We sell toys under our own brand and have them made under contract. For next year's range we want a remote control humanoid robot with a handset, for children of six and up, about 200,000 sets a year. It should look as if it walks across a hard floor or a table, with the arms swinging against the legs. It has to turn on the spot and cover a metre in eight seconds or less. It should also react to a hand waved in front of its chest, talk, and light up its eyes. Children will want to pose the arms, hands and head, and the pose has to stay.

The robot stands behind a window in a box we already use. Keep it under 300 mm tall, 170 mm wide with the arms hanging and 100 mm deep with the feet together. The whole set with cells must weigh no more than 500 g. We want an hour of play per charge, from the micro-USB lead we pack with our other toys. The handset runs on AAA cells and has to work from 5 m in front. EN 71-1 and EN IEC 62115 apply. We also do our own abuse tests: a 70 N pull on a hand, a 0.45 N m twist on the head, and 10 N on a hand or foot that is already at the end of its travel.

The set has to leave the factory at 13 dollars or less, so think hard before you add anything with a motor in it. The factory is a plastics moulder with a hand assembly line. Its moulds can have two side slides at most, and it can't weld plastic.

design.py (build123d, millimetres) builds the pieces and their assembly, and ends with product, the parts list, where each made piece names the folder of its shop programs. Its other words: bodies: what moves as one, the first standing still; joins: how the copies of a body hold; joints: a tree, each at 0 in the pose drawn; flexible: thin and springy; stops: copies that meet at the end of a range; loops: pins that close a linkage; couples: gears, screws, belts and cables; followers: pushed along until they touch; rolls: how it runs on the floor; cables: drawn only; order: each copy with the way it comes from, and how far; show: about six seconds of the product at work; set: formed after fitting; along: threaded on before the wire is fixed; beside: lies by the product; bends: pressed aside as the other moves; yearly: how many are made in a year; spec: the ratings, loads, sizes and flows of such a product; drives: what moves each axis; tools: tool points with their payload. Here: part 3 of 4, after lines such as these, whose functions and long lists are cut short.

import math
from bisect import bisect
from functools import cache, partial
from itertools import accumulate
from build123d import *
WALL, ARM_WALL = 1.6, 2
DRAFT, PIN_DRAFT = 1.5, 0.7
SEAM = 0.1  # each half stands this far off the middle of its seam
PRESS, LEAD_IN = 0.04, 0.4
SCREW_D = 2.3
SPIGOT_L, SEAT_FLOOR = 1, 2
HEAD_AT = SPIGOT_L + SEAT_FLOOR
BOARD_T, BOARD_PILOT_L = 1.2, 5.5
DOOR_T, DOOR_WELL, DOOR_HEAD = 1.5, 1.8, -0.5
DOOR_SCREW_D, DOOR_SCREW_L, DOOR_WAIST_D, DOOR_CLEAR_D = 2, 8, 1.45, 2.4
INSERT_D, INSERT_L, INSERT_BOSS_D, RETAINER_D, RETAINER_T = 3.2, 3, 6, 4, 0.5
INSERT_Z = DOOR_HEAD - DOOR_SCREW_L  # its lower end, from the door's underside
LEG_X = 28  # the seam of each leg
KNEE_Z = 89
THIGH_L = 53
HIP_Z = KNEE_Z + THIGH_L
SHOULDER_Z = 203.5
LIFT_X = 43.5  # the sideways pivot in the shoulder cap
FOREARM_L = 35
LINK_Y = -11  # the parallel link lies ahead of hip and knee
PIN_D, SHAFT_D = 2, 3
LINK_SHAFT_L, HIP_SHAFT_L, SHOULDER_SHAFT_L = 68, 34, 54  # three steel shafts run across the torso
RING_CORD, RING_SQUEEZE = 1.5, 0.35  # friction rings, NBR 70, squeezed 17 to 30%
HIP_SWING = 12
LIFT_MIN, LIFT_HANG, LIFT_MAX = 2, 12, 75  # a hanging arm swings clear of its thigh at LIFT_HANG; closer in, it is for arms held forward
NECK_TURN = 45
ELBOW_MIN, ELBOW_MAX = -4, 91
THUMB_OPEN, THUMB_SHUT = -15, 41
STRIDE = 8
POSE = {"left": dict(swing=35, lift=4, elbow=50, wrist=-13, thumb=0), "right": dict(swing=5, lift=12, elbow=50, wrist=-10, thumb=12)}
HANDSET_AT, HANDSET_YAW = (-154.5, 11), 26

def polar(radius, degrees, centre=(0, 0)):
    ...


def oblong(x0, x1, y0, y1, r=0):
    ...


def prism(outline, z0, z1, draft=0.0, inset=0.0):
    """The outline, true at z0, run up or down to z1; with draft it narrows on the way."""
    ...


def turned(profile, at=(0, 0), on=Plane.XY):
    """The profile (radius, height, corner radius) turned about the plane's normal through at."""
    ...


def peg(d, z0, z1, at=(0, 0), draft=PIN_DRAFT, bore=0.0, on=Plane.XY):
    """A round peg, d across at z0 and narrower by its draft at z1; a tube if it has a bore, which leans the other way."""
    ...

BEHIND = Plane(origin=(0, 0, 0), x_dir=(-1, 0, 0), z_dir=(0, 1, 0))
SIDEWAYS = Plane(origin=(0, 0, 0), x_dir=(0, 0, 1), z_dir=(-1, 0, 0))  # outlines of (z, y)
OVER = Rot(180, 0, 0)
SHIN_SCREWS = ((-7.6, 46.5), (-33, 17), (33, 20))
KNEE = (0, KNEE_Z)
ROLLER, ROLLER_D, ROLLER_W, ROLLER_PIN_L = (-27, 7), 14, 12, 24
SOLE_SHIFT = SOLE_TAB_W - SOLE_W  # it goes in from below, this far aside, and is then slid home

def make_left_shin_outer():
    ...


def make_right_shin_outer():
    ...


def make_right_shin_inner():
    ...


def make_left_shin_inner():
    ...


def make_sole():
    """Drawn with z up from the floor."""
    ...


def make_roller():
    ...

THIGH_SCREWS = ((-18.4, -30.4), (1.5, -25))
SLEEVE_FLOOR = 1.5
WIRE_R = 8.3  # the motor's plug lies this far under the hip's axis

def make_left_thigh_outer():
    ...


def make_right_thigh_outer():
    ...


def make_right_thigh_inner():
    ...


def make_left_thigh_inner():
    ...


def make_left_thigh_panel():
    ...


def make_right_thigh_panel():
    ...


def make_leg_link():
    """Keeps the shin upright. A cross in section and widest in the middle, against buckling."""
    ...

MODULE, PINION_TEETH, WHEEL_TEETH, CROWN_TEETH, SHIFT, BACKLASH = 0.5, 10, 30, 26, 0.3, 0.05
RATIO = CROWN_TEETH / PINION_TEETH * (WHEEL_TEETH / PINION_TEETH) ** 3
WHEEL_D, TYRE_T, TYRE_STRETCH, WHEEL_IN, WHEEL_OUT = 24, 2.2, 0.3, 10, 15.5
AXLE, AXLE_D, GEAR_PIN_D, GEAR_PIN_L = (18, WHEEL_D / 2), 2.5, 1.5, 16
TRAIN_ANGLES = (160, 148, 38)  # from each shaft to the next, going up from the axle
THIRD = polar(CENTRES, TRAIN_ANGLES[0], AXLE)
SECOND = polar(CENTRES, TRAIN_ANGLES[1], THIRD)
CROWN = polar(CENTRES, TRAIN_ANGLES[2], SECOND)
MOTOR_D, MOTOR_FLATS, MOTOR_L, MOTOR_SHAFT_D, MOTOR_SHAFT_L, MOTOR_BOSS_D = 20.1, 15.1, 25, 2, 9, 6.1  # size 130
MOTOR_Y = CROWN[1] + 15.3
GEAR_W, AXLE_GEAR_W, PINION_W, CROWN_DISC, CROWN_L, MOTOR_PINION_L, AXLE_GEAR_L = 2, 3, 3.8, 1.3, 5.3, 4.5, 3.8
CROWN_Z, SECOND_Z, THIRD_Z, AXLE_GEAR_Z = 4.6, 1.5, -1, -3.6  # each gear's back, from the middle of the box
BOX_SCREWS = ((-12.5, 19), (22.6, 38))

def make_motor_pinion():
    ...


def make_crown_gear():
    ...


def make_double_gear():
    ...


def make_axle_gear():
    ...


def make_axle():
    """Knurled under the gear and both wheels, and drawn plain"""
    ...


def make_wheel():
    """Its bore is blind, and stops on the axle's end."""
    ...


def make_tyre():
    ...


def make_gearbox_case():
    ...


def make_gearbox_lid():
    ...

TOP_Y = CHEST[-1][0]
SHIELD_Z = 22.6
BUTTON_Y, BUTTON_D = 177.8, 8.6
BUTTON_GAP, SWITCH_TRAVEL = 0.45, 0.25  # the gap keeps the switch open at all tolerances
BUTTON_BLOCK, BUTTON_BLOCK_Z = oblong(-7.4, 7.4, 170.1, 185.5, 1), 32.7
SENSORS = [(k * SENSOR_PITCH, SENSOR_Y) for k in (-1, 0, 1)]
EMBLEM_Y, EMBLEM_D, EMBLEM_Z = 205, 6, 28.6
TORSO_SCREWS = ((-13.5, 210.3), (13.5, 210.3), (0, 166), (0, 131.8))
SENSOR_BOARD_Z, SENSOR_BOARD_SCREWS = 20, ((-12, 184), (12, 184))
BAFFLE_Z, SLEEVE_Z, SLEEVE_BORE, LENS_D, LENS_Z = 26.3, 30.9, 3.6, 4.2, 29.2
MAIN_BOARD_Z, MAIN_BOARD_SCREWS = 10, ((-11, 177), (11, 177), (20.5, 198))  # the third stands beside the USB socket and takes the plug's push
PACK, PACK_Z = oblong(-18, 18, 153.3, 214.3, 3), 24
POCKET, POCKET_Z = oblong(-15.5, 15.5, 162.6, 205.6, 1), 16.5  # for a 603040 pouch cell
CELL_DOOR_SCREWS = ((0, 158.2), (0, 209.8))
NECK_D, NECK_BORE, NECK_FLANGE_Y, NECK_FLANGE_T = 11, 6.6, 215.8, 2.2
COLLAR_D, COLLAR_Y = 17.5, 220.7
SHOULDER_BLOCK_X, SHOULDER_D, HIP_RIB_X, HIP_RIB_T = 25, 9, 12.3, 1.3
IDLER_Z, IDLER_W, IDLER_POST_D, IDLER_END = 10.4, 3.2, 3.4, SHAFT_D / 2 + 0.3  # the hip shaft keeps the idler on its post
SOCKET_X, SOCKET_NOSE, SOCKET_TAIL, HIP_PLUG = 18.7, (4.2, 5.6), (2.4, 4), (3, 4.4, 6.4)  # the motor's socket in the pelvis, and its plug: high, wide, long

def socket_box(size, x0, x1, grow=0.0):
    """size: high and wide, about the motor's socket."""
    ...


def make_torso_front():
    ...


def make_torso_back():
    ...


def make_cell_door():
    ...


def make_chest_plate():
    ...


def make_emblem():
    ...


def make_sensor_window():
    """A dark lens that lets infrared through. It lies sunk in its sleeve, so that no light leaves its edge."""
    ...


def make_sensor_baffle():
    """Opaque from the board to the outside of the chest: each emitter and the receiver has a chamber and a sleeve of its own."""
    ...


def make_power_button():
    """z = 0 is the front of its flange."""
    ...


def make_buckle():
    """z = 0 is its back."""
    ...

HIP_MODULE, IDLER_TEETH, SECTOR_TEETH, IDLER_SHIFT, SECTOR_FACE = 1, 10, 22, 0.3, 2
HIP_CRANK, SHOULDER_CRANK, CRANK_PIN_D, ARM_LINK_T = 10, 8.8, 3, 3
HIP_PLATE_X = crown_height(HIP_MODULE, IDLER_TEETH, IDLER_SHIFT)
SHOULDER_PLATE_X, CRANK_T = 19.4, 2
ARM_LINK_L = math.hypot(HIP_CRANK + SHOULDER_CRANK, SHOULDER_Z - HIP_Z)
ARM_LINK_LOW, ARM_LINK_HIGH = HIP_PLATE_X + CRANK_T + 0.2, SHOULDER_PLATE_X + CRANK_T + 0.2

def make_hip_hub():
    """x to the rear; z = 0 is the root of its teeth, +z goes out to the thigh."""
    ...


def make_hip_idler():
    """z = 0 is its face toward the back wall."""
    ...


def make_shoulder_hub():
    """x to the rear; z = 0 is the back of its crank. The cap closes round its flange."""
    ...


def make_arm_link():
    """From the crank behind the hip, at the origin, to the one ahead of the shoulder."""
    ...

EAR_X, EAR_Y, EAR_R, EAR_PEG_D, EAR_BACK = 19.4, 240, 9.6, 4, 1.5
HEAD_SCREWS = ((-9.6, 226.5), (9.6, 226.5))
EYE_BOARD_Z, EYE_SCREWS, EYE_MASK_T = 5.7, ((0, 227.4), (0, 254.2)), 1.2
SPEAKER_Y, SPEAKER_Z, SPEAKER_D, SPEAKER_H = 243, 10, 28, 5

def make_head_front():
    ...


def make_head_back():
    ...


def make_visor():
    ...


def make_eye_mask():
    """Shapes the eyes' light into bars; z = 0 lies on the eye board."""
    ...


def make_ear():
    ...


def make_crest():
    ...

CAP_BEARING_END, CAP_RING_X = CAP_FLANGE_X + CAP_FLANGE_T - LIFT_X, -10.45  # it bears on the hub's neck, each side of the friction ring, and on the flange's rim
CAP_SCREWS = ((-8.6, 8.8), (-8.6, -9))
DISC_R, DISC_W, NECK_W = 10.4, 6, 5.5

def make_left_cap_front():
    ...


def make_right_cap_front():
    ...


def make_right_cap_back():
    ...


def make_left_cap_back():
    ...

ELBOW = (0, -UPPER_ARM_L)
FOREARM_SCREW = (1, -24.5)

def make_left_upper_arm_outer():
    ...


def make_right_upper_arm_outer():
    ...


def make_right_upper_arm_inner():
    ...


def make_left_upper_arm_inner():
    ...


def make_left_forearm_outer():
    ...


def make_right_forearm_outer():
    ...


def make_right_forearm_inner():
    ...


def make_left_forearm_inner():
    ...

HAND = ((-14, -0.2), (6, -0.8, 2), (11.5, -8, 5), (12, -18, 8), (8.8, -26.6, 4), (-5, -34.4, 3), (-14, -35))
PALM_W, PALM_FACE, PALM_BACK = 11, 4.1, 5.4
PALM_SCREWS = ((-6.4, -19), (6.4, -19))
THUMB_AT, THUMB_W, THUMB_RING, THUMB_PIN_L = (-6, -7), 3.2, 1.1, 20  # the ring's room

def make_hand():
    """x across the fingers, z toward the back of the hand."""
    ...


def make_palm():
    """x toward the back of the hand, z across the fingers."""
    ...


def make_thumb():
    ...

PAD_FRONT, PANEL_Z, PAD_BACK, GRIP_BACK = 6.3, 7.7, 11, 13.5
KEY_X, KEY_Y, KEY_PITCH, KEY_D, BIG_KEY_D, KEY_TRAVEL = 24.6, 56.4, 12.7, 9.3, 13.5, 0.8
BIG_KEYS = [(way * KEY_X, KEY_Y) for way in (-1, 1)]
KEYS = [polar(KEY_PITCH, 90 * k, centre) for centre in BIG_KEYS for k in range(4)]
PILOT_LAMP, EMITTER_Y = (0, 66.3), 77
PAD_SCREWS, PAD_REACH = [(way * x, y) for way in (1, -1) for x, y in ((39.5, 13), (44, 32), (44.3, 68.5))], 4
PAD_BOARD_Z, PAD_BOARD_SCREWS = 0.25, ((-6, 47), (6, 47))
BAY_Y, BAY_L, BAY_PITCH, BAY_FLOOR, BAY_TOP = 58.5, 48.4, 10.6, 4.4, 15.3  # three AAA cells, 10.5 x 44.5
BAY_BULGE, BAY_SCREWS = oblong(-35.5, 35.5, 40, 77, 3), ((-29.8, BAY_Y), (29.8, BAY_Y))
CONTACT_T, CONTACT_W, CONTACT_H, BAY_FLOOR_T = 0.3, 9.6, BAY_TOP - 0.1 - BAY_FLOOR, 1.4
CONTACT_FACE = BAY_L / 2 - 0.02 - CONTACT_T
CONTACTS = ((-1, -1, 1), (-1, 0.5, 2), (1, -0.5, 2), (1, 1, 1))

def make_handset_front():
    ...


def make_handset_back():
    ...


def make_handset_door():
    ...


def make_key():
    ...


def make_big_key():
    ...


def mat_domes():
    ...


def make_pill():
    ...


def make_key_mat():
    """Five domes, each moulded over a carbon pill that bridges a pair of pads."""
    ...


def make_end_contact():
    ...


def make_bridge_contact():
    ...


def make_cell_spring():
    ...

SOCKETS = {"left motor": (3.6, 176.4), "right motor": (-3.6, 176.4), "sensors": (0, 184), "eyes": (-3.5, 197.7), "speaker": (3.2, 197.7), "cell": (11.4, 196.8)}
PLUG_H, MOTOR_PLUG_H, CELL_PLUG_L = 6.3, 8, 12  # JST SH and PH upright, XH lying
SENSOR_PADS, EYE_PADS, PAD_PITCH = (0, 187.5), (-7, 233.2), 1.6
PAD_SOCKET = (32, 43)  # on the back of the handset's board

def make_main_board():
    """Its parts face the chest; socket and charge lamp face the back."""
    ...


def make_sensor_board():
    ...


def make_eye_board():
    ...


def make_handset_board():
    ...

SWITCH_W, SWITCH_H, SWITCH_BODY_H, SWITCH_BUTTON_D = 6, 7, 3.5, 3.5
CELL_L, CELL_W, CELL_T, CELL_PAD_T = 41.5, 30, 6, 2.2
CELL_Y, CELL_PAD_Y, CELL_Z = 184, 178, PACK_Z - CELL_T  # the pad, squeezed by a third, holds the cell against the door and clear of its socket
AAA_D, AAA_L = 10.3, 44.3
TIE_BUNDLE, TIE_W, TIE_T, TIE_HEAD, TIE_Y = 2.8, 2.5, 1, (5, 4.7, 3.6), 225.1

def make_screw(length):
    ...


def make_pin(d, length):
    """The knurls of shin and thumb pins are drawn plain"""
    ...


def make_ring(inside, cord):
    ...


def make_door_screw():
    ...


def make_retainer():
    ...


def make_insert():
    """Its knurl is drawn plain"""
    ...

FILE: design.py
def make_hip_socket():
    """Drawn as it lies in the left of the pelvis; its flange is caught between wall and rib."""
    back = HIP_RIB_X + HIP_RIB_T + 0.2
    with BuildPart() as socket:
        add([socket_box(SOCKET_TAIL, HIP_RIB_X - 0.3, back), socket_box(SOCKET_NOSE, back, SOCKET_X), socket_box((SOCKET_NOSE[0], SOCKET_NOSE[1] + 2), back, SOCKET_X - 2)])
        add(socket_box(HIP_PLUG, SOCKET_X - HIP_PLUG[2] / 2, SOCKET_X + 1, -PRESS / 2), mode=Mode.SUBTRACT)
    return socket.part


def make_hip_plug():
    """Its contacts and key are left out"""
    with BuildPart() as plug:
        add(socket_box(HIP_PLUG, SOCKET_X - HIP_PLUG[2] / 2, SOCKET_X + HIP_PLUG[2] / 2))
    return plug.part


def make_cable_tie():
    """Drawn round the five wires over the neck's bore, which it cannot pass; the bundle runs along y."""
    r = TIE_BUNDLE / 2
    with BuildPart() as tie:
        with Locations((-r - TIE_T / 2, 0, -r - TIE_HEAD[2] / 2)):
            Box(*TIE_HEAD)
        fillet(tie.edges().filter_by(Axis.Z), TIE_T)
        with BuildSketch(Plane.XZ):
            Circle(r + TIE_T)
            Rectangle(r + TIE_T, r + TIE_T, align=Align.MAX)
            Circle(r, mode=Mode.SUBTRACT)
        extrude(amount=TIE_W / 2, both=True)
    return tie.part


def make_motor():
    """Its front lies on z = 0, the shaft points to +z, the flats face y."""
    with BuildPart() as motor:
        for less, z0, z1 in ((0, 5 - MOTOR_L, 0), (1, -MOTOR_L, 5 - MOTOR_L)):
            add(peg(MOTOR_D - less, z0, z1, draft=0) & prism(oblong(-20, 20, (less - MOTOR_FLATS) / 2, (MOTOR_FLATS - less) / 2), -30, 1))
        add([peg(MOTOR_BOSS_D, 0, 1.6, draft=0), peg(MOTOR_BOSS_D, -MOTOR_L - 1.5, -MOTOR_L, draft=0)])
        with Locations(*[(way * 0.33 * MOTOR_D, 0, -MOTOR_L - 1.5) for way in (1, -1)]):
            Box(0.4, 2, 3)  # terminals
        Cylinder(MOTOR_SHAFT_D / 2 + 0.02, 5.2, mode=Mode.SUBTRACT)
    return motor.part


def make_motor_shaft():
    """Its knurl is drawn plain"""
    with BuildPart() as shaft:
        add(turned([(0, -2.5), (MOTOR_SHAFT_D / 2, -2.5), (MOTOR_SHAFT_D / 2, MOTOR_SHAFT_L - 0.2), (MOTOR_SHAFT_D / 2 - 0.2, MOTOR_SHAFT_L), (0, MOTOR_SHAFT_L)]))
    return shaft.part


def make_lithium_cell():
    """Its protection board and leads are at +y."""
    with BuildPart() as cell:
        with Locations((0, -2.25, CELL_T / 2)):
            Box(CELL_W, CELL_L - 4.5, CELL_T)
        fillet(cell.edges().filter_by(Axis.Y), 1.5)
        with Locations((0, CELL_L / 2 - 2.25, CELL_T / 2)):
            Box(CELL_W - 1.5, 4.5, 3.6)
    return cell.part


def make_cell_pad():
    with BuildPart() as foam:
        Box(26, 24, CELL_PAD_T, align=(Align.CENTER, Align.CENTER, Align.MIN))
    return foam.part


def make_speaker():
    """Its rim lies on z = 0 and it sounds toward +z."""
    r = SPEAKER_D / 2
    with BuildPart() as speaker:
        add(turned([(0, -1.1), (4.8, -1.8), (r - 2, -0.5), (r - 2, 0), (r, 0), (r, -1.1), (r - 2.3, -1.1), (r - 2.6, -3.1), (6.75, -3.1), (6.75, -SPEAKER_H, 0.5), (0, -SPEAKER_H)]))
        with Locations((0, -8.9, -3.4)):
            Box(5, 3.6, 0.6)  # solder pads
    return speaker.part


def make_switch_body():
    with BuildPart() as body:
        Box(SWITCH_W, SWITCH_W, SWITCH_BODY_H, align=(Align.CENTER, Align.CENTER, Align.MIN))
        with Locations((0, 0, 0.15)), GridLocations(7.5, 4.5, 2, 2):
            Box(1.5, 0.7, 0.3)
        add(peg(SWITCH_BUTTON_D + 0.1, SWITCH_BODY_H - 0.8 - SWITCH_TRAVEL, 5, draft=0), mode=Mode.SUBTRACT)
    return body.part


def make_switch_plunger():
    with BuildPart() as plunger:
        add(peg(SWITCH_BUTTON_D, SWITCH_BODY_H - 0.8, SWITCH_H, draft=0))
    return plunger.part


def make_emitter():
    with BuildPart() as led:
        add(turned([(0, 0), (1.9, 0), (1.9, 1), (1.5, 1), (1.5, 5.16, 1.4), (0, 5.16)]))
        with Locations((0, 0, -2)):
            Box(3, 0.5, 4)
    return led.part


def make_aaa_cell():
    with BuildPart() as cell:
        add(turned([(0, 0), (AAA_D / 2, 0, 0.5), (AAA_D / 2, AAA_L - 1.2, 0.5), (1.85, AAA_L - 1.2), (1.85, AAA_L), (0, AAA_L)]))
    return cell.part


# ---------------------------------------------------------------- where every copy stands, what joins it, and the order of assembly

PLACES, BODIES, JOINS, JOINTS, STOPS, LOOPS, COUPLES, BENDS, CABLES = {}, {"torso": []}, [], [], [], [], [], [], []
SIDES = {"left": 1, "right": -1}
BODY = Pos(0, 0, -THIGH_L * (1 - math.cos(math.radians(STRIDE))))
FRONT, BACK = BODY * Plane.XZ.location, BODY * BEHIND.location
HALF = {1: Plane.YZ.location, -1: Plane(origin=(0, 0, 0), x_dir=(0, -1, 0), z_dir=(-1, 0, 0)).location}  # the half of a limb on that side of its seam
X, Y, Z = (1, 0, 0), (0, 1, 0), (0, 0, 1)
WIRE_D, CELL_WIRE_D = 0.8, 1.1  # 28 and 24 AWG


def copy(piece, body, place):
    PLACES.setdefault(piece, []).append(place)
    name = f"{piece}-{len(PLACES[piece])}"
    BODIES.setdefault(body, []).append(name)
    return name


def spot(frame, *point):
    return [round(v, 3) for v in (frame * Pos(*point)).position]


def way(frame, direction, sense=1):
    return [round(v * sense, 5) for v in (frame * Pos(*direction)).position - frame.position]


def crosswise(frame, sense, at, z):
    """On a limb, at (to the rear, up), z off the seam on that side, and pointing away from it."""
    return frame * Pos(sense * z, *at) * Rot(0, 90 * sense, 0)


def put(copies, frame=None, direction=Z, travel=30, sense=1):
    step = {"put": [copies] if isinstance(copies, str) else list(copies)}
    return step if frame is None else {**step, "from": way(frame, direction, sense), "travel": travel}


def group(name, *steps):
    return {"group": name, "steps": list(steps)}


def screwed(length, body, places, travel=30):
    """The step that drives these screws."""
    return put([copy(f"Screw 2.3 x {length}", body, place) for place in places], places[0], Z, travel)


def door(piece, shell, frame, screws, top):
    """The step that sets a cell door's inserts, and the steps that close it."""
    at = [frame * Pos(*p, top) for p in screws]
    inserts, washers, fasteners = ([copy(name, "torso", place * Pos(0, 0, z)) for place in at]
                                   for name, z in (("Door insert", INSERT_Z), ("Retaining washer", -DOOR_WELL - RETAINER_T), ("Door screw", DOOR_HEAD)))
    JOINS.extend([insert, shell, "press"] for insert in inserts)
    return put(inserts, frame), [put(washers, frame), put(copy(piece, "torso", frame * Pos(0, 0, top)), frame), put(fasteners, frame)]


def hinge(name, on, moves, frame, axis, **more):
    JOINTS.append({"name": name, "type": "hinge", "on": on, "moves": moves, "at": spot(frame, 0, 0, 0), "axis": way(frame, axis), **more})


def slide(name, frame, travel):
    JOINTS.append({"name": name, "type": "slide", "on": "torso", "moves": name, "at": spot(frame, 0, 0, 0), "axis": way(frame, Z, -1), "range": [0, travel]})


def stopped(name, *ends):
    STOPS.extend({"joint": name, "at": at, "between": [a, b]} for at, a, b in ends)


def meshed(follower, driver, ratio, *between):
    COUPLES.append({"follows": follower, "drive": driver, "ratio": ratio, "between": list(between)})


def gearbox(side, shin):
    """Motor, crown stage and three spur stages down to a pair of wheels."""
    box, body = shin * HALF[1], f"{side} shin"
    case, lid = copy("Gearbox case", body, box), copy("Gearbox lid", body, shin * HALF[-1])
    pins = [copy("Gear pin", body, box * Pos(*p, -GEAR_PIN_L / 2)) for p in (CROWN, SECOND, THIRD)]
    wheels = f"{side} wheels"
    axle, last = copy("Axle", wheels, box * Pos(*AXLE)), copy("Axle gear", wheels, box * Pos(*AXLE, AXLE_GEAR_Z) * OVER)
    hinge(wheels, body, wheels, box * Pos(*AXLE), Z)
    JOINS.append([last, axle, "press"])
    gears, driver, phase = [last], wheels, 0
    for name, piece, at, z, toward in zip(("third gear", "second gear", "crown gear"), ("Double gear", "Double gear", "Crown gear"), (THIRD, SECOND, CROWN), (THIRD_Z, SECOND_Z, CROWN_Z), TRAIN_ANGLES):
        phase = toward + 180 + (180 - WHEEL_TEETH * (phase - toward)) / PINION_TEETH
        gears.append(copy(piece, f"{side} {name}", box * Pos(*at, z) * Rot(0, 0, phase) * OVER))
        hinge(f"{side} {name}", body, f"{side} {name}", box * Pos(*at), Z)
        meshed(f"{side} {name}", driver, -WHEEL_TEETH / PINION_TEETH, gears[-1], gears[-2])
        driver = f"{side} {name}"
    at, rotor = box * Pos(CROWN[0], MOTOR_Y) * Rot(90, 0, 0), f"{side} rotor"
    phase = 90 + (180 + CROWN_TEETH * (phase - 90)) / PINION_TEETH
    motor, shaft = copy("Motor", body, at), copy("Motor shaft", rotor, at)
    pinion = copy("Motor pinion", rotor, at * Pos(0, 0, MOTOR_SHAFT_L - MOTOR_PINION_L) * Rot(0, 0, phase))
    hinge(rotor, body, rotor, at, Z)
    meshed(rotor, driver, CROWN_TEETH / PINION_TEETH, pinion, gears[-1])
    JOINS.append([pinion, shaft, "press"])
    steps = [put(case), put(pins, box, Z, 20, -1), *(put(gear, box, Z, 20, -1) for gear in gears[:0:-1]),
             group(f"{side} motor", put([motor, shaft]), put(pinion, at, Z, 10)), put(f"@{side} motor", box, Z, 30, -1),
             group(f"{side} axle", put(axle), put(last, box, Z, 25, -1)), put(f"@{side} axle", box, Z, 35, -1),
             put(lid, box, Z, 25, -1), screwed(8, body, [crosswise(shin, -1, p, HEAD_AT) for p in BOX_SCREWS])]
    for sense in (1, -1):
        at = crosswise(shin, sense, AXLE, WHEEL_IN)
        wheel, tyre = copy("Wheel", wheels, at), copy("Tyre", wheels, at)
        JOINS.extend([[wheel, axle, "press"], [tyre, wheel, "press"]])
        steps += [put(wheel, at, Z, 12), put(tyre, at, Z, 12)]
    return group(f"{side} gearbox", *steps)


def thigh_frame(side):
    return BODY * Pos(SIDES[side] * LEG_X, 0, HIP_Z) * Rot(SIDES[side] * STRIDE, 0, 0)


def shin_frame(side):
    return Pos(SIDES[side] * LEG_X, SIDES[side] * THIGH_L * math.sin(math.radians(STRIDE)), 0)


def socket_frame(s):
    return FRONT * Rot(0, 90 - 90 * s, 0)


def leg(side):
    """The steps that build a leg in its open outer half, plug its lead in, and push it onto hub and link shaft."""
    s, name, thigh, shin = SIDES[side], side.title(), thigh_frame(side), shin_frame(side)
    upper, lower, link = f"{side} thigh", f"{side} shin", f"{side} leg link"
    link_at = BODY * Pos(s * LEG_X, LINK_Y, HIP_Z) * Rot(s * STRIDE, 0, 0)
    hinge(f"{side} knee", upper, lower, shin * Pos(0, *KNEE), X)
    hinge(link, "torso", link, link_at, X)
    hinge(f"{side} roller", lower, f"{side} roller", shin * Pos(0, *ROLLER), X)
    LOOPS.append({"between": [link, lower], "at": spot(shin, 0, LINK_Y, KNEE_Z), "axis": list(X)})
    pins = [copy("Shin pin", lower, crosswise(shin, s, p, -ROLLER_PIN_L / 2)) for p in ((LINK_Y, KNEE_Z), ROLLER)]
    outer, plug = copy(f"{name} shin outer", lower, shin * HALF[s]), copy("Motor plug", "torso", socket_frame(s))
    JOINS.extend([*([pin, outer, "press"] for pin in pins), [plug, f"Motor socket-{len(PLACES['Motor plug'])}", "press"]])
    return [
        group(f"{side} leg", put(outer), put(pins, shin, X, 30, -s), gearbox(side, shin), put(f"@{side} gearbox", shin, X, 45, -s),
              put(copy("Roller", f"{side} roller", crosswise(shin, s, ROLLER, 0)), shin, X, 30, -s),
              {**put(copy("Sole", lower, shin * Rot(0, 0, 90))), "path": [[-s * SOLE_SHIFT, 0, 0], [0, 0, -20]]},
              put(copy(f"{name} thigh outer", upper, thigh * HALF[s]), thigh, X, 30, -s), put(copy("Leg link", link, link_at * HALF[1]), thigh, X, 30, -s),
              put(copy(f"{name} thigh inner", upper, thigh * HALF[-s]), thigh, X, 30, -s), put(copy(f"{name} shin inner", lower, shin * HALF[-s]), shin, X, 30, -s),
              screwed(8, lower, [crosswise(shin, -s, p, HEAD_AT) for p in (*SHIN_SCREWS, KNEE)]), screwed(8, upper, [crosswise(thigh, s, p, HEAD_AT) for p in THIGH_SCREWS])),
        put(plug, BODY, X, 10, s), put(f"@{side} leg", shin, X, 25, s), put(copy(f"{name} thigh panel", upper, thigh * HALF[s]), thigh, X, 20, s),
        screwed(10, upper, [crosswise(thigh, s, (0, 0), SLEEVE_FLOOR - SEAM)])]


def crank_ends(side):
    """The pins of the hip's and the shoulder's crank (to the rear, up), and how far the shoulder's has turned."""
    low = polar(HIP_CRANK, SIDES[side] * STRIDE, (0, HIP_Z))
    span = math.dist(low, (0, SHOULDER_Z))
    turn = math.degrees(math.atan2(low[1] - SHOULDER_Z, low[0]) - math.acos((span ** 2 + SHOULDER_CRANK ** 2 - ARM_LINK_L ** 2) / (2 * span * SHOULDER_CRANK)))
    return low, polar(SHOULDER_CRANK, turn, (0, SHOULDER_Z)), turn + 180


def hand(side, fore):
    body, pose = f"{side} hand", POSE[side]
    at = fore * Pos(0, 0, -FOREARM_L) * Rot(0, 0, pose["wrist"] + 90 - 90 * SIDES[side]) * HALF[1]
    flat = at * SIDEWAYS.location
    pivot = flat * Pos(*THUMB_AT)
    palm, shell, thumb = copy("Palm", body, flat), copy("Hand", body, at), copy("Thumb", f"{side} thumb", pivot * Rot(0, 0, pose["thumb"]))
    pin, ring = copy("Thumb pin", body, pivot * Pos(0, 0, -THUMB_PIN_L / 2)), copy("O-ring 2 x 1.5", body, pivot * Pos(0, 0, THUMB_W + THUMB_RING / 2))
    collar = copy("O-ring 7 x 1.5", body, at * Pos(0, 1.1, 0) * Rot(90, 0, 0))
    JOINS.append([pin, palm, "press"])
    ends = [THUMB_OPEN - pose["thumb"], THUMB_SHUT - pose["thumb"]]
    hinge(f"{side} wrist", f"{side} forearm", body, at, Y, holds_by=[collar, f"{side.title()} forearm outer-1"])
    hinge(f"{side} thumb", body, f"{side} thumb", pivot, Z, range=ends, holds_by=[ring, thumb])
    stopped(f"{side} thumb", *((end, thumb, palm) for end in ends))
    return group(body, put(palm), put(thumb, flat, X, 25, -1), put(ring, flat, X, 15, -1), put(pin, flat, Z, 25), put(collar, at, Y, 10), put(shell, at, Z, 30),
                 screwed(6, body, [at * Pos(*p, PALM_FACE) * OVER for p in PALM_SCREWS]))


def hub_frame(side, z, turn):
    return BODY * Pos(0, 0, z) * Rot(turn, 0, 0) * Rot(0, 90 - 90 * SIDES[side], 0) * HALF[1]


def rocker(side):
    """The hip hub rocks the shoulder hub through a crossed link, so that the arm swings against the leg."""
    s, (low, high, turn) = SIDES[side], crank_ends(side)
    hub, link = f"{side} shoulder hub", f"{side} arm link"
    link_at = BODY * Pos(0, *low) * Rot(math.degrees(math.atan2(low[0] - high[0], high[1] - low[1])), 0, 0) * HALF[s] * Pos(0, 0, ARM_LINK_LOW)
    hinge(link, f"{side} thigh", link, link_at, (0, 0, s))
    hinge(hub, "torso", hub, BODY * Pos(s * SHOULDER_BLOCK_X, 0, SHOULDER_Z), X)
    LOOPS.append({"between": [link, hub], "at": spot(BODY, s * ARM_LINK_HIGH, *high), "axis": list(X)})
    return group(f"{side} rocker", put(copy("Shoulder hub", hub, hub_frame(side, SHOULDER_Z, turn) * Pos(0, 0, SHOULDER_PLATE_X))), put(copy("Arm link", link, link_at), BODY, X, 20, s),
                 put(copy("Hip hub", f"{side} thigh", hub_frame(side, HIP_Z, s * STRIDE) * Pos(0, 0, HIP_PLATE_X)), BODY, X, 25, -s))


def arm(side):
    """The steps that build an arm and close its cap round the shoulder hub."""
    s, name, pose = SIDES[side], side.title(), POSE[side]
    hub_at = hub_frame(side, SHOULDER_Z, crank_ends(side)[2])
    cap = BODY * Pos(s * LIFT_X, 0, SHOULDER_Z) * Rot(-pose["swing"], 0, 0)
    upper = cap * Rot(0, -s * pose["lift"], 0)
    fore = upper * Pos(0, *ELBOW) * Rot(-pose["elbow"], 0, 0)
    hub, shoulder, biceps, forearm = (f"{side} {part}" for part in ("shoulder hub", "shoulder", "upper arm", "forearm"))
    clutch = copy("O-ring 8 x 1.5", hub, hub_at * Pos(0, 0, LIFT_X + CAP_RING_X))
    lift_ring, rear_ring = (copy("O-ring 5 x 1.5", shoulder, cap * half.location * Pos(0, 0, DISC_W + 1.4)) for half in (Plane.XZ, BEHIND))
    elbow_ring = copy("O-ring 5 x 1.5", forearm, crosswise(fore, s, (0, 0), 1.2))
    cap_front, cap_back = copy(f"{name} cap front", shoulder, cap * Plane.XZ.location), copy(f"{name} cap back", shoulder, cap * BEHIND.location)
    arm_out, arm_in = copy(f"{name} upper arm outer", biceps, upper * HALF[s]), copy(f"{name} upper arm inner", biceps, upper * HALF[-s])
    fore_out, fore_in = copy(f"{name} forearm outer", forearm, fore * HALF[s]), copy(f"{name} forearm inner", forearm, fore * HALF[-s])
    hinge(f"{side} swing", hub, shoulder, cap, (-1, 0, 0), holds_by=[clutch, cap_front], after={f"{side} lift": LIFT_HANG - pose["lift"]})
    for joint, on, moves, frame, axis, ends, ring, a, b in (("lift", shoulder, biceps, cap, (0, -s, 0), (LIFT_MIN, LIFT_MAX), lift_ring, arm_out, cap_front),
                                                            ("elbow", biceps, forearm, fore, (-1, 0, 0), (ELBOW_MIN, ELBOW_MAX), elbow_ring, arm_out, fore_out)):
        ends = [end - pose[joint] for end in ends]
        hinge(f"{side} {joint}", on, moves, frame, axis, range=ends, holds_by=[ring, a])
        stopped(f"{side} {joint}", (ends[0], arm_in if joint == "lift" else a, b), (ends[1], a, b))
    return [put(clutch, hub_at, Z, 10),
            group(f"{side} arm", put(cap_front), put(lift_ring, cap, Y, 20),
                  group(biceps, put(arm_out),
                        group(forearm, put(fore_out), put(elbow_ring, fore, X, 10, -s), hand(side, fore), put(f"@{side} hand", fore, X, 30, -s), put(fore_in, fore, X, 20, -s),
                              screwed(8, forearm, [crosswise(fore, -s, FOREARM_SCREW, HEAD_AT)])),
                        put(f"@{forearm}", upper, X, 30, -s), put(arm_in, upper, X, 20, -s), screwed(8, biceps, [crosswise(upper, -s, ELBOW, HEAD_AT)])),
                  put(f"@{biceps}", cap, Y, 40), put(rear_ring, cap, Y, 20)),
            put(f"@{side} arm", cap, Y, 50, -1), put(cap_back, cap, Y, 25), screwed(8, shoulder, [cap * BEHIND.location * Pos(-s * x, y, HEAD_AT) for x, y in CAP_SCREWS])]

def head():
    front, back, visor = copy("Head front", "head", FRONT), copy("Head back", "head", BACK), copy("Visor", "head", FRONT)
    speaker, crest = copy("Speaker", "head", BACK * Pos(0, SPEAKER_Y, SPEAKER_Z)), copy("Crest", "head", BODY)
    ears = [copy("Ear", "head", crosswise(BODY, s, (0, EAR_Y), EAR_X) * Rot(0, 0, 90)) for s in (1, -1)]
    ring = copy("O-ring 11 x 1.5", "head", BODY * Pos(0, 0, COLLAR_Y - 1.1))
    JOINS.extend([[visor, front, "glue"], [speaker, back, "glue"], *([trim, half, "glue"] for trim in (crest, *ears) for half in (front, back))])
    hinge("neck", "torso", "head", BODY * Pos(0, 0, TOP_Y), Z, range=[-NECK_TURN, NECK_TURN], holds_by=[ring, "Torso front-1"])
    stopped("neck", *((end, front, "Torso back-1") for end in (-NECK_TURN, NECK_TURN)))
    return group("head", put(front), put(visor, BACK), put(copy("Eye mask", "head", FRONT * Pos(0, 0, EYE_BOARD_Z)), BACK), put(copy("Eye board", "head", FRONT * Pos(0, 0, EYE_BOARD_Z - BOARD_T)), BACK),
                 screwed(8, "head", [FRONT * Pos(*p, EYE_BOARD_Z - BOARD_T) * OVER for p in EYE_SCREWS]), {**put(copy("Cable tie", "head", FRONT * Pos(0, TIE_Y, 0))), "in_place": "tied"},
                 group("back of the head", put(back), put(speaker, FRONT)), put("@back of the head", BACK), screwed(8, "head", [BACK * Pos(*p, HEAD_AT) for p in HEAD_SCREWS]),
                 put(ears[0], BODY, X, 10), put(ears[1], BODY, X, 10, -1), put(crest, BODY, Z, 15), put(ring, BODY, Z, 15, -1))


def torso():
    front, back = copy("Torso front", "torso", FRONT), copy("Torso back", "torso", BACK)
    plate, emblem, buckle = copy("Chest plate", "torso", FRONT), copy("Emblem", "torso", FRONT * Pos(0, EMBLEM_Y, EMBLEM_Z)), copy("Buckle", "torso", FRONT * Pos(0, 0, SHIELD_Z))
    link_shaft, hip_shaft, shoulder_shaft = (copy(name, "torso", crosswise(BODY, 1, at, -length / 2)) for name, at, length in (
        ("Link shaft", (LINK_Y, HIP_Z), LINK_SHAFT_L), ("Hip shaft", (0, HIP_Z), HIP_SHAFT_L), ("Shoulder shaft", (0, SHOULDER_Z), SHOULDER_SHAFT_L)))
    baffle, windows = copy("Sensor baffle", "torso", FRONT), [copy("Sensor window", "torso", FRONT * Pos(*p, LENS_Z)) for p in SENSORS]
    inserts, closing = door("Cell door", back, BACK, CELL_DOOR_SCREWS, PACK_Z)
    board, switch_at = copy("Sensor board", "torso", FRONT * Pos(0, 0, SENSOR_BOARD_Z - BOARD_T)), FRONT * Pos(0, BUTTON_Y, SENSOR_BOARD_Z)
    switch, plunger = copy("Switch body", "torso", switch_at), copy("Switch plunger", "switch plunger", switch_at)
    button = copy("Power button", "power button", FRONT * Pos(0, BUTTON_Y, BUTTON_BLOCK_Z - WALL))
    cell, foam = copy("Lithium cell", "torso", BACK * Pos(0, CELL_Y, CELL_Z)), copy("Cell pad", "torso", BACK * Pos(0, CELL_PAD_Y, POCKET_Z))
    idler_at = FRONT * Pos(0, HIP_Z, -IDLER_Z - IDLER_W) * Rot(0, 0, (STRIDE * SECTOR_TEETH + 180) / IDLER_TEETH)
    idler = copy("Hip idler", "hip idler", idler_at)
    JOINS.extend([[plate, front, "glue"], [emblem, plate, "glue"], [buckle, front, "glue"], [switch, board, "solder"], [foam, back, "glue"], [link_shaft, front, "press"], *([window, baffle, "glue"] for window in windows)])
    ends = [-HIP_SWING - STRIDE, HIP_SWING - STRIDE]
    hinge("stride", "torso", "left thigh", thigh_frame("left"), X, range=ends, holds_by="load")  # the feet drive it by running at different speeds, and hold it by their gears' drag
    stopped("stride", *((end, "Left thigh inner-1", link_shaft) for end in ends))
    hinge("hip idler", "torso", "hip idler", idler_at, Z)
    hinge("right hip", "torso", "right thigh", thigh_frame("right"), X)
    meshed("hip idler", "stride", SECTOR_TEETH / IDLER_TEETH, idler, "Hip hub-1")
    meshed("right hip", "hip idler", -IDLER_TEETH / SECTOR_TEETH, "Hip hub-2", idler)
    for name, travel in (("power button", BUTTON_GAP + SWITCH_TRAVEL), ("switch plunger", SWITCH_TRAVEL)):
        slide(name, switch_at * Pos(0, 0, SWITCH_H), travel)
    return [put(back), inserts, put(copy("Main board", "torso", FRONT * Pos(0, 0, -MAIN_BOARD_Z)), FRONT),
            screwed(6, "torso", [BACK * Pos(*p, MAIN_BOARD_Z - BOARD_T) * OVER for p in MAIN_BOARD_SCREWS]), put(idler, FRONT),
            put([copy("Motor socket", "torso", socket_frame(s)) for s in SIDES.values()], FRONT),
            group("gait", rocker("left"), put("@left rocker"), put([hip_shaft, shoulder_shaft], BODY, X, 30, -1), rocker("right"), put("@right rocker", BODY, X, 30, -1)), put("@gait", FRONT),
            head(), put("@head", FRONT, Z, 60),
            group("front", put(front), put(link_shaft, BODY, X, 60), put(plate, FRONT), put(emblem, FRONT), put(buckle, FRONT), put(button, BACK, Z, 40),
                  group("sensors", put(board), put([switch, plunger], FRONT), put(baffle, FRONT), put(windows, FRONT)), put("@sensors", BACK, Z, 40),
                  screwed(6, "torso", [FRONT * Pos(*p, SENSOR_BOARD_Z - BOARD_T) * OVER for p in SENSOR_BOARD_SCREWS])),
            put("@front", FRONT, Z, 40), screwed(8, "torso", [BACK * Pos(*p, HEAD_AT) for p in TORSO_SCREWS]), put(foam, BACK), put(cell, BACK), *closing]


HANDSET = Pos(*HANDSET_AT) * Rot(0, 0, HANDSET_YAW) * Rot(-DRAFT, 0, 0)
PAD_FACE, PAD_REAR = HANDSET * Plane.XZ.location, HANDSET * BEHIND.location


def contact_frame(end, place):
    return PAD_REAR * Plane(origin=(-end * (BAY_L / 2 - 0.02), BAY_Y + place * BAY_PITCH, BAY_TOP - 0.1), x_dir=(0, -end, 0), z_dir=(end, 0, 0)).location


def handset():
    body = "torso"  # it is held in the hand and never moves with the robot
    front, back, board = copy("Handset front", body, PAD_FACE), copy("Handset back", body, PAD_REAR), copy("Handset board", body, PAD_FACE * Pos(0, 0, PAD_BOARD_Z))
    emitter = copy("Infrared emitter", body, PAD_FACE * Pos(0, EMITTER_Y - 0.9) * Rot(-90, 0, 0))
    mats, keys = [copy("Key mat", body, PAD_FACE * Pos(*p, PAD_BOARD_Z + BOARD_T)) for p in BIG_KEYS], []
    pills = [[copy("Carbon pill", body, place * Pos(*p, KEY_TRAVEL)) for p in mat_domes()] for place in PLACES["Key mat"]]
    inserts, closing = door("Handset door", back, PAD_REAR, BAY_SCREWS, BAY_TOP)
    JOINS.extend([mat, pill, "overmould"] for mat, five in zip(mats, pills) for pill in five)
    for k, p in enumerate((*KEYS, *BIG_KEYS), 1):
        at = PAD_FACE * Pos(*p, PANEL_Z - WALL)
        keys.append(copy("Key" if p in KEYS else "Big key", f"key {k}", at))
        slide(f"key {k}", at, KEY_TRAVEL)
        BENDS.append([mats[p[0] > 0], keys[-1]])
    contacts = [copy("End contact" if cells == 1 else "Bridge contact", body, contact_frame(end, place)) for end, place, cells in CONTACTS]
    bays = [PAD_REAR * Pos(0, BAY_Y + k * BAY_PITCH, BAY_FLOOR + AAA_D / 2) * Rot(0, 90 if k else -90, 0) for k in (-1, 0, 1)]  # +z toward each cell's plus
    cells, springs = ([copy(piece, body, at * Pos(0, 0, z)) for at in bays] for piece, z in (("AAA cell", CONTACT_FACE - AAA_L), ("Cell spring", -CONTACT_FACE)))
    sprung = list(zip(springs, (contacts[2], contacts[1], contacts[3]), bays))
    JOINS.extend([[emitter, board, "solder"], *([contact, back, "stake"] for contact in contacts), *([spring, contact, "solder"] for spring, contact, _ in sprung)])
    return [put(front), put(keys[:len(KEYS)], PAD_REAR), put(keys[len(KEYS):], PAD_REAR),
            *(step for mat, five in zip(mats, pills) for step in (group(mat, put(five), put(mat, PAD_FACE)), put(f"@{mat}", PAD_REAR))),
            group("handset board", put(board), put(emitter, PAD_REAR)), put("@handset board", PAD_REAR), screwed(6, body, [PAD_FACE * Pos(*p, PAD_BOARD_Z) * OVER for p in PAD_BOARD_SCREWS]),
            group("handset back", put(back), inserts, put(contacts[0], PAD_REAR),
                  *(step for spring, contact, at in sprung for step in (group(f"sprung {contact}", put(contact), put(spring, at, Z, 10)), put(f"@sprung {contact}", PAD_REAR)))), put("@handset back", PAD_REAR), screwed(8, body, [PAD_REAR * Pos(*p, PAD_REACH + SEAT_FLOOR) for p in PAD_SCREWS]),
            put(cells, PAD_REAR), *closing]


# The torso is built in its back half, where every socket of the main board lies open: the leads of head and hip sockets are plugged in as they are laid in,
# and the sensors' long lead with the front half beside it. Each leg is plugged in from outside, 25 off its hub. The handset's lead is plugged with its halves side by side.
TORSO, LEGS = torso(), [leg(side) for side in SIDES]
ORDER = [*TORSO, *(step for steps in LEGS for step in steps), *arm("left"), *arm("right"), group("handset", *handset()), put("@handset", BODY, X, 100, -1)]


# ---------------------------------------------------------------- leads

def lead(colour, *stretches, d=WIRE_D):
    """A wire through stretches (body, frame, points). It is drawn into its socket, without the plug"""
    points = [(body, Vector(spot(frame, *p))) for body, frame, ps in stretches for p in ps]
    heads = [((points[min(k + 1, len(points) - 1)][1] - p).normalized() if k < len(points) - 1 else Vector()) + ((p - points[k - 1][1]).normalized() if k else Vector()) for k, (_, p) in enumerate(points)]
    CABLES.append({"d": d, "finish": f"{colour} plastic", "through": [[body, list(p), [round(v, 3) for v in head.normalized()]] for (body, p), head in zip(points, heads)]})


def head_lead(colour, socket, pin, bundle, frame, ends):
    """A wire from its pin of a socket, through its place (x, z) in the neck's bundle, to its ends in the head."""
    x, y, (u, w) = SOCKETS[socket][0] + pin, SOCKETS[socket][1], bundle
    lead(colour, ("torso", FRONT, [(x, y, PLUG_TOP + 3), (x, y, PLUG_TOP + PLUG_H), (x, y + 1, 4), (x, y + 7, 7.5), (u, NECK_FLANGE_Y - 3, w)]),
         ("head", FRONT, [(u, TIE_Y + d, w) for d in (-3, 3)]), ("head", frame, ends))


PLUG_TOP = BOARD_T - MAIN_BOARD_Z
for colour, k in (("red", 1), ("black", -1)):
    for side, s in SIDES.items():
        x, y = SOCKETS[f"{side} motor"]
        terminal, top, o = CROWN[0] + k * 0.33 * MOTOR_D, MOTOR_Y + MOTOR_L + 3, 0.5 * k
        low = HIP_Z - WIRE_R
        lead(colour, ("torso", FRONT, [(x - k, y, PLUG_TOP + 4), (x - k, y, PLUG_TOP + MOTOR_PLUG_H), (s * 5.2 - o, y - 6, 4), (s * 5.2 - o, 156, 5), (s * 4.6 - o, HIP_Z, 6.4),
                                       (s * (6 - s * o), low + 1, 4.4 - s * o), (s * 10, low, -s * o), (s * (HIP_RIB_X + 0.5), low, -s * o)]))
        lead(colour, ("torso", FRONT, [(s * (SOCKET_X + d), low, o) for d in (2.5, 4)]),  # the loop behind the hip gives 30 for plugging in
             (f"{side} thigh", thigh_frame(side), [(0, 0.5 - o, -WIRE_R), (s * 4.4, 4.4 - o, -7), (s * 4.4, 8 - o, -1), (0, 7.6 - o, 3.6), (-s * 4.2, 8 - o, -1), (-s * 3, 8 - o, -13),
                                                    (0, 8 - o, -25), (0, 6.6 - o, -THIGH_L), (o, 2.2, -THIGH_L - 9.5), (o, 2, -THIGH_L - 13)]),
             (f"{side} shin", shin_frame(side), [(0, terminal, top)] if k < 0 else [(0.5, 8, top + 2), (0, terminal, top)]))
    head_lead(colour, "speaker", k / 2, (k * 0.6, -0.7), BACK, [(-k * 1.2, SPEAKER_Y - 8.9, SPEAKER_Z - 3.7 - d) for d in (3, 0)])
    x, y = SOCKETS["cell"]
    end, z = CELL_Y + 19.2, -MAIN_BOARD_Z - 3
    lead(colour, ("torso", FRONT, [(7 + k, end, -CELL_Z - 1.2), (2 + k, end, z + 0.7 * k), (-3, end - 0.3, z + 0.7 * k), (-6.4, y + 3, z + 0.7 * k),
                                   *((x - CELL_PLUG_L + d, y - 1.25 * k, z) for d in (-1, 4))]), d=CELL_WIRE_D)
    (x, y), under = PAD_SOCKET, BAY_FLOOR - BAY_FLOOR_T - 0.5  # the handset's lead, whose spare length lies in the grip
    start = [(k * (CONTACT_FACE - 1), BAY_Y - k * BAY_PITCH, under), (k * 15, BAY_Y - k * (BAY_PITCH - 3), 1.5), (-7, 53.2, 1.4) if k > 0 else (-11, 56, 2.2), (-14 + k, 47, 1.4)]
    grip = [(-20 + k / 2, 38, 2), (-24 + k / 2, 30, 4), (-29 + k / 2, 22, 6), (-35, 20.5 - k / 2, 7), (-37.5 - k / 2, 26, 7), (-34, 34, 7 + k / 2), (k / 2 - x, y - 3.5, 8.2)]
    lead(colour, ("torso", PAD_REAR, [*start, *grip, *((k / 2 - x, y, z - PAD_BOARD_Z) for z in (PLUG_H, 3))]))
for k, colour in enumerate(("black", "red", "blue"), -1):
    head_lead(colour, "eyes", k, polar(0.9, 110 - 60 * k), FRONT, [(EYE_PADS[0] + k * PAD_PITCH, EYE_PADS[1], EYE_BOARD_Z - BOARD_T - d) for d in (3, 0)])
for k, colour in enumerate(("red", "black", "yellow", "green", "blue", "white")):
    (x, y), r = SOCKETS["sensors"], 5.5 + k  # the sensors' lead lies in one turn behind their board, ahead of the arm links
    turn = [(*polar(r, angle, (x - 8, y + rise)), z) for angle, rise, z in ((0, 5, 6), (90, 5, 10), (180, 5, 11), (180, -3.5, 11), (270, -3.5, 11.5), (360, -3.5, 12.5))]
    lead(colour, ("torso", FRONT, [(x + k - 2.5, y, PLUG_TOP + 3), (x + k - 2.5, y, PLUG_TOP + PLUG_H), *turn,
                                   *((SENSOR_PADS[0] + (k - 2.5) * PAD_PITCH, SENSOR_PADS[1], SENSOR_BOARD_Z - BOARD_T - d) for d in (2.5, 0))]))


if __name__ == "__main__":
    assembly = Compound(children=[
        PLACES["Torso front"][0] * make_torso_front(),  # Torso front-1
        PLACES["Torso back"][0] * make_torso_back(),  # Torso back-1
        PLACES["Chest plate"][0] * make_chest_plate(),  # Chest plate-1
        PLACES["Emblem"][0] * make_emblem(),  # Emblem-1
        PLACES["Buckle"][0] * make_buckle(),  # Buckle-1
        PLACES["Link shaft"][0] * make_pin(SHAFT_D, LINK_SHAFT_L),  # Link shaft-1
        PLACES["Hip shaft"][0] * make_pin(SHAFT_D, HIP_SHAFT_L),  # Hip shaft-1
        PLACES["Shoulder shaft"][0] * make_pin(SHAFT_D, SHOULDER_SHAFT_L),  # Shoulder shaft-1
        *[place * make_hip_socket() for place in PLACES["Motor socket"]],  # Motor socket
        *[place * make_hip_plug() for place in PLACES["Motor plug"]],  # Motor plug
        *[place * make_insert() for place in PLACES["Door insert"]],  # Door insert
        *[place * make_retainer() for place in PLACES["Retaining washer"]],  # Retaining washer
        *[place * make_door_screw() for place in PLACES["Door screw"]],  # Door screw
        PLACES["Sensor board"][0] * make_sensor_board(),  # Sensor board-1
        PLACES["Switch body"][0] * make_switch_body(),  # Switch body-1
        PLACES["Switch plunger"][0] * make_switch_plunger(),  # Switch plunger-1
        PLACES["Power button"][0] * make_power_button(),  # Power button-1
        PLACES["Lithium cell"][0] * make_lithium_cell(),  # Lithium cell-1
        PLACES["Cell pad"][0] * make_cell_pad(),  # Cell pad-1
        PLACES["Hip idler"][0] * make_hip_idler(),  # Hip idler-1
        *[place * make_sensor_window() for place in PLACES["Sensor window"]],  # Sensor window
        PLACES["Sensor baffle"][0] * make_sensor_baffle(),  # Sensor baffle-1
        *[place * make_screw(6) for place in PLACES["Screw 2.3 x 6"]],  # Screw 2.3 x 6
        *[place * make_shoulder_hub() for place in PLACES["Shoulder hub"]],  # Shoulder hub
        *[place * make_arm_link() for place in PLACES["Arm link"]],  # Arm link
        *[place * make_hip_hub() for place in PLACES["Hip hub"]],  # Hip hub
        PLACES["Head front"][0] * make_head_front(),  # Head front-1
        PLACES["Head back"][0] * make_head_back(),  # Head back-1
        PLACES["Visor"][0] * make_visor(),  # Visor-1
        PLACES["Speaker"][0] * make_speaker(),  # Speaker-1
        PLACES["Crest"][0] * make_crest(),  # Crest-1
        *[place * make_ear() for place in PLACES["Ear"]],  # Ear
        PLACES["O-ring 11 x 1.5"][0] * make_ring(11, 1.5),  # O-ring 11 x 1.5-1
        PLACES["Eye mask"][0] * make_eye_mask(),  # Eye mask-1
        PLACES["Eye board"][0] * make_eye_board(),  # Eye board-1
        *[place * make_screw(8) for place in PLACES["Screw 2.3 x 8"]],  # Screw 2.3 x 8
        PLACES["Cable tie"][0] * make_cable_tie(),  # Cable tie-1
        PLACES["Main board"][0] * make_main_board(),  # Main board-1
        PLACES["Cell door"][0] * make_cell_door(),  # Cell door-1
        *[place * make_pin(PIN_D, ROLLER_PIN_L) for place in PLACES["Shin pin"]],  # Shin pin
        PLACES["Left thigh inner"][0] * make_left_thigh_inner(),  # Left thigh inner-1
        PLACES["Left shin outer"][0] * make_left_shin_outer(),  # Left shin outer-1
        *[place * make_gearbox_case() for place in PLACES["Gearbox case"]],  # Gearbox case
        *[place * make_gearbox_lid() for place in PLACES["Gearbox lid"]],  # Gearbox lid
        *[place * make_pin(GEAR_PIN_D, GEAR_PIN_L) for place in PLACES["Gear pin"]],  # Gear pin
        *[place * make_axle() for place in PLACES["Axle"]],  # Axle
        *[place * make_axle_gear() for place in PLACES["Axle gear"]],  # Axle gear
        *[place * make_double_gear() for place in PLACES["Double gear"]],  # Double gear
        *[place * make_crown_gear() for place in PLACES["Crown gear"]],  # Crown gear
        *[place * make_motor() for place in PLACES["Motor"]],  # Motor
        *[place * make_motor_shaft() for place in PLACES["Motor shaft"]],  # Motor shaft
        *[place * make_motor_pinion() for place in PLACES["Motor pinion"]],  # Motor pinion
        *[place * make_wheel() for place in PLACES["Wheel"]],  # Wheel
        *[place * make_tyre() for place in PLACES["Tyre"]],  # Tyre
        *[place * make_sole() for place in PLACES["Sole"]],  # Sole
        *[place * make_roller() for place in PLACES["Roller"]],  # Roller
        *[place * make_leg_link() for place in PLACES["Leg link"]],  # Leg link
        PLACES["Left thigh outer"][0] * make_left_thigh_outer(),  # Left thigh outer-1
        PLACES["Left shin inner"][0] * make_left_shin_inner(),  # Left shin inner-1
        PLACES["Left thigh panel"][0] * make_left_thigh_panel(),  # Left thigh panel-1
        *[place * make_screw(10) for place in PLACES["Screw 2.3 x 10"]],  # Screw 2.3 x 10
        PLACES["Right thigh inner"][0] * make_right_thigh_inner(),  # Right thigh inner-1
        PLACES["Right shin outer"][0] * make_right_shin_outer(),  # Right shin outer-1
        PLACES["Right thigh outer"][0] * make_right_thigh_outer(),  # Right thigh outer-1
        PLACES["Right shin inner"][0] * make_right_shin_inner(),  # Right shin inner-1
        PLACES["Right thigh panel"][0] * make_right_thigh_panel(),  # Right thigh panel-1
        *[place * make_ring(7, 1.5) for place in PLACES["O-ring 7 x 1.5"]],  # O-ring 7 x 1.5
        *[place * make_ring(5, 1.5) for place in PLACES["O-ring 5 x 1.5"]],  # O-ring 5 x 1.5
        PLACES["Left cap front"][0] * make_left_cap_front(),  # Left cap front-1
        PLACES["Left cap back"][0] * make_left_cap_back(),  # Left cap back-1
        PLACES["Left upper arm outer"][0] * make_left_upper_arm_outer(),  # Left upper arm outer-1
        PLACES["Left upper arm inner"][0] * make_left_upper_arm_inner(),  # Left upper arm inner-1
        PLACES["Left forearm outer"][0] * make_left_forearm_outer(),  # Left forearm outer-1
        PLACES["Left forearm inner"][0] * make_left_forearm_inner(),  # Left forearm inner-1
        *[place * make_palm() for place in PLACES["Palm"]],  # Palm
        *[place * make_hand() for place in PLACES["Hand"]],  # Hand
        *[place * make_thumb() for place in PLACES["Thumb"]],  # Thumb
        *[place * make_pin(PIN_D, THUMB_PIN_L) for place in PLACES["Thumb pin"]],  # Thumb pin
        *[place * make_ring(2, 1.5) for place in PLACES["O-ring 2 x 1.5"]],  # O-ring 2 x 1.5
        *[place * make_ring(8, 1.5) for place in PLACES["O-ring 8 x 1.5"]],  # O-ring 8 x 1.5
        PLACES["Right cap front"][0] * make_right_cap_front(),  # Right cap front-1
        PLACES["Right cap back"][0] * make_right_cap_back(),  # Right cap back-1
        PLACES["Right upper arm outer"][0] * make_right_upper_arm_outer(),  # Right upper arm outer-1
        PLACES["Right upper arm inner"][0] * make_right_upper_arm_inner(),  # Right upper arm inner-1
        PLACES["Right forearm outer"][0] * make_right_forearm_outer(),  # Right forearm outer-1
        PLACES["Right forearm inner"][0] * make_right_forearm_inner(),  # Right forearm inner-1
        PLACES["Handset front"][0] * make_handset_front(),  # Handset front-1
        PLACES["Handset back"][0] * make_handset_back(),  # Handset back-1
        PLACES["Handset board"][0] * make_handset_board(),  # Handset board-1
        PLACES["Infrared emitter"][0] * make_emitter(),  # Infrared emitter-1
        *[place * make_key_mat() for place in PLACES["Key mat"]],  # Key mat
        *[place * make_pill() for place in PLACES["Carbon pill"]],  # Carbon pill
        *[place * make_key() for place in PLACES["Key"]],  # Key
        *[place * make_big_key() for place in PLACES["Big key"]],  # Big key
        *[place * make_end_contact() for place in PLACES["End contact"]],  # End contact
        *[place * make_bridge_contact() for place in PLACES["Bridge contact"]],  # Bridge contact
        *[place * make_aaa_cell() for place in PLACES["AAA cell"]],  # AAA cell
        *[place * make_cell_spring() for place in PLACES["Cell spring"]],  # Cell spring
        PLACES["Handset door"][0] * make_handset_door(),  # Handset door-1
    ])


def made(material, finish, *names):
    return {name: {"folder": name.lower().replace(" ", "_"), "material": material, "finish": finish} for name in names}


def handed(*parts):
    return [f"{side.title()} {part}" for side in SIDES for part in parts]


def tapping(length):
    return {"bought": f"pan-head tapping screw for plastics {SCREW_D} x {length}, cross recess", "material": "steel", "finish": "nickel",
            "threads": [{"male": True, "d": SCREW_D, "pitch": -0.8, "from": [0, 0, 0], "to": [0, 0, -length]}]}


WHITE, BLUE, AZURE, BLACK, NATURAL = "#f4f2ec plastic", "#2038a8 plastic", "#1a50a8 plastic", "#101012 plastic", "#ece8dc plastic"
MOTOR, SWITCH = "small brushed DC motor 130, 3.7 V, 13000 rpm, with knurled shaft and suppression capacitor", "tactile switch 6 x 6 x 7, surface mount, 1.6 N"
MOTOR_RATED, MOTOR_PEAK, MOTOR_RPM, EFFICIENCY = 0.0007, 0.0015, 9000, 0.6  # N m at best efficiency, and at the driver's limit of 0.75 A; rpm under load, after the driver's drop

product = {
    "name": "Infrared and gesture controlled toy robot with handset",
    "yearly": 200000,
    "pieces": {
        **made("ABS", WHITE, "Torso front", "Torso back", "Cell door", "Head front", "Head back", "Hand", "Sole", "Wheel",
               *handed("shin outer", "shin inner", "thigh outer", "thigh inner", "upper arm outer", "upper arm inner", "forearm outer", "forearm inner")),
        **made("ABS", AZURE, "Crest", "Ear", "Emblem", "Power button"),
        **made("ABS", BLUE, "Palm", "Thumb", *handed("cap front", "cap back", "thigh panel")),
        **made("ABS", "#b9babc paint", "Chest plate", "Buckle"),
        **made("ABS", BLACK, "Eye mask", "Sensor baffle", "Key", "Big key"),
        **made("ABS", "#dcdae4 plastic", "Handset front", "Handset back", "Handset door"),
        **made("PC", BLACK, "Visor", "Sensor window"),
        **made("acetal (POM)", NATURAL, "Gearbox case", "Gearbox lid", "Motor pinion", "Crown gear", "Double gear", "Axle gear", "Roller", "Leg link", "Hip hub", "Shoulder hub", "Arm link"),
        **made("PA6", NATURAL, "Hip idler"),
        **made("TPE", "black rubber", "Tyre"),
        **made("silicone", "grey rubber", "Key mat"),
        **made("cold-heading steel C10C", "nickel", "Axle"),
        **{name: {**piece, "set": True} for name, piece in made("brass C260", "nickel", "End contact", "Bridge contact").items()},
        **made("spring steel", "nickel", "Cell spring"),
        **made("FR4", "green", "Main board", "Sensor board", "Eye board", "Handset board"),
        **{f"Screw 2.3 x {length}": tapping(length) for length in (6, 8, 10)},
        **{f"{name} shaft": {"bought": f"hardened steel shaft {SHAFT_D} x {length}, ground, ends chamfered", "material": "steel", "finish": "steel"}
           for name, length in (("Link", LINK_SHAFT_L), ("Hip", HIP_SHAFT_L), ("Shoulder", SHOULDER_SHAFT_L))},
        "Shin pin": {"bought": "hardened knurled steel pin 2 x 24, straight knurl at one end", "material": "steel", "finish": "steel"},
        "Door screw": {"bought": "captive pan-head screw M2 x 8, cross recess, shank waisted over 5", "material": "steel", "finish": "nickel",
                       "threads": [{"male": True, "d": DOOR_SCREW_D, "pitch": 0.4, "from": [0, 0, INSERT_L - DOOR_SCREW_L], "to": [0, 0, -DOOR_SCREW_L]}]},
        "Door insert": {"bought": "knurled brass heat-set insert M2 x 3", "material": "brass", "finish": "brass",
                        "threads": [{"male": False, "d": DOOR_SCREW_D, "pitch": 0.4, "from": [0, 0, INSERT_L], "to": [0, 0, 0]}]},
        "Retaining washer": {"bought": "nylon screw-retaining washer for M2, 4 x 0.5", "material": "PA6", "finish": "natural white nylon", "flexible": True},
        "Motor socket": {"bought": "two-way keyed wire-to-wire socket, 1.5 mm pitch, 1 A, flanged", "material": "PA6", "finish": "natural white nylon", "grams": 0.2},
        "Motor plug": {"bought": "two-way keyed crimp plug, 1.5 mm pitch, 1 A", "material": "PA6", "finish": "natural white nylon", "grams": 0.1},
        "Carbon pill": {"bought": "conductive carbon contact pill 2.5 x 0.5 for keypads", "material": "silicone", "finish": "black rubber", "grams": 0.003},
        "Thumb pin": {"bought": "knurled steel pin 2 x 20, straight knurl at one end", "material": "steel", "finish": "nickel"},
        "Cable tie": {"bought": "miniature nylon cable tie, 2.5 wide, closed on a bundle of 2.8", "material": "pa66", "finish": "natural white nylon", "grams": 0.3},
        "Gear pin": {"bought": "ISO2338 1.5x16"},
        **{f"O-ring {d} x {RING_CORD}": {"bought": f"ORING {d}x{RING_CORD}"} for d in (2, 5, 7, 8, 11)},
        "Motor": {"bought": MOTOR, "material": "steel", "finish": "zinc steel", "grams": 16.6},
        "Motor shaft": {"bought": MOTOR, "material": "steel", "finish": "steel", "grams": 0.3},
        "Switch body": {"bought": SWITCH, "material": "PA6", "finish": "black plastic", "grams": 0.25},
        "Switch plunger": {"bought": SWITCH, "material": "PA6", "finish": "black plastic", "grams": 0.05},
        "Lithium cell": {"bought": "lithium polymer pouch cell 603040, 3.7 V, 750 mAh, with protection board, leads and XH plug", "material": "aluminium", "finish": "aluminium", "grams": 16},
        "Cell pad": {"bought": "self-adhesive foam pad 26 x 24 x 2.2", "material": "foam", "finish": "black foam", "grams": 0.1},
        "Speaker": {"bought": "slim film-cone toy loudspeaker, 28 mm, 8 ohm, 1 W", "material": "steel", "finish": "zinc steel", "grams": 5.5},
        "Infrared emitter": {"bought": "infrared LED 3 mm, 940 nm, 0.02 W mean", "material": "acrylic", "finish": "clear", "grams": 0.15},
        "AAA cell": {"bought": "CELL AAA"},
    },
    "bodies": BODIES,
    "joins": JOINS,
    "joints": JOINTS,
    "stops": STOPS,
    "loops": LOOPS,
    "couples": COUPLES,
    "followers": [{"joint": "switch plunger", "between": ["Switch plunger-1", "Power button-1"], "toward": -1}],
    "bends": BENDS,
    "drives": [{"joint": f"{side} wheels", "by": [f"Motor-{k}", f"Motor shaft-{k}"], "rated": round(MOTOR_RATED * RATIO * EFFICIENCY, 3), "peak": round(MOTOR_PEAK * RATIO * EFFICIENCY, 3),
                "speed": round(MOTOR_RPM * 6 / RATIO), "brake": False} for k, side in enumerate(SIDES, 1)],
    "tools": [{"on": f"Hand-{k}", "at": spot(at, 0, HAND[5][1], HAND[5][0]), "payload_kg": 0} for k, at in enumerate(PLACES["Hand"], 1)],  # the fingertips; it is not sold to carry
    "rolls": {"along": [0, -1, 0], "wheels": [["left wheels", "Tyre-1"], ["right wheels", "Tyre-3"], ["left roller", "Roller-1"], ["right roller", "Roller-2"]]},
    # Cell rail: pouch cell, 3.7 V, cut off by its protection at 2.5 A, by an XH plug (3 A) under the cell door; charged at 0.45 A from the micro-USB socket, 5 V.
    #   Left and right motor: 0.3 A running; a DRV8847 chops each at 0.75 A (0.8 at most) in starts, reversals and stalls, and a resettable fuse (holds 0.35 A, trips at 0.75) cuts a jammed one.
    #     By a PH plug (2 A) to a socket in the pelvis (1 A), and two wires down each leg. The rail's worst case is 2 x 0.8 + 0.4 + 0.06 = 2.1 A.
    #   Speaker (0.4 A peak): the voice chip's output, by an SH plug and two wires through the neck.
    # Awake rail: the cell through a P-channel transistor, 63 mA. The button puts the controller to sleep, which cuts this rail and with it the motor driver.
    #   Eye board (eyes, handset receiver; 38 mA): by an SH plug and three wires through the neck. Sensor board (two emitters, gesture receiver, power button; 25 mA): by a six-way SH plug.
    #     Both receivers have open-collector outputs, which share one input of the controller.
    # Handset rail: three AAA cells, 4.5 V, 60 mA, from the two end contacts by an SH plug to the handset board.
    "cables": CABLES,
    "order": ORDER,
    "beside": ["Handset front-1", "Handset back-1"],
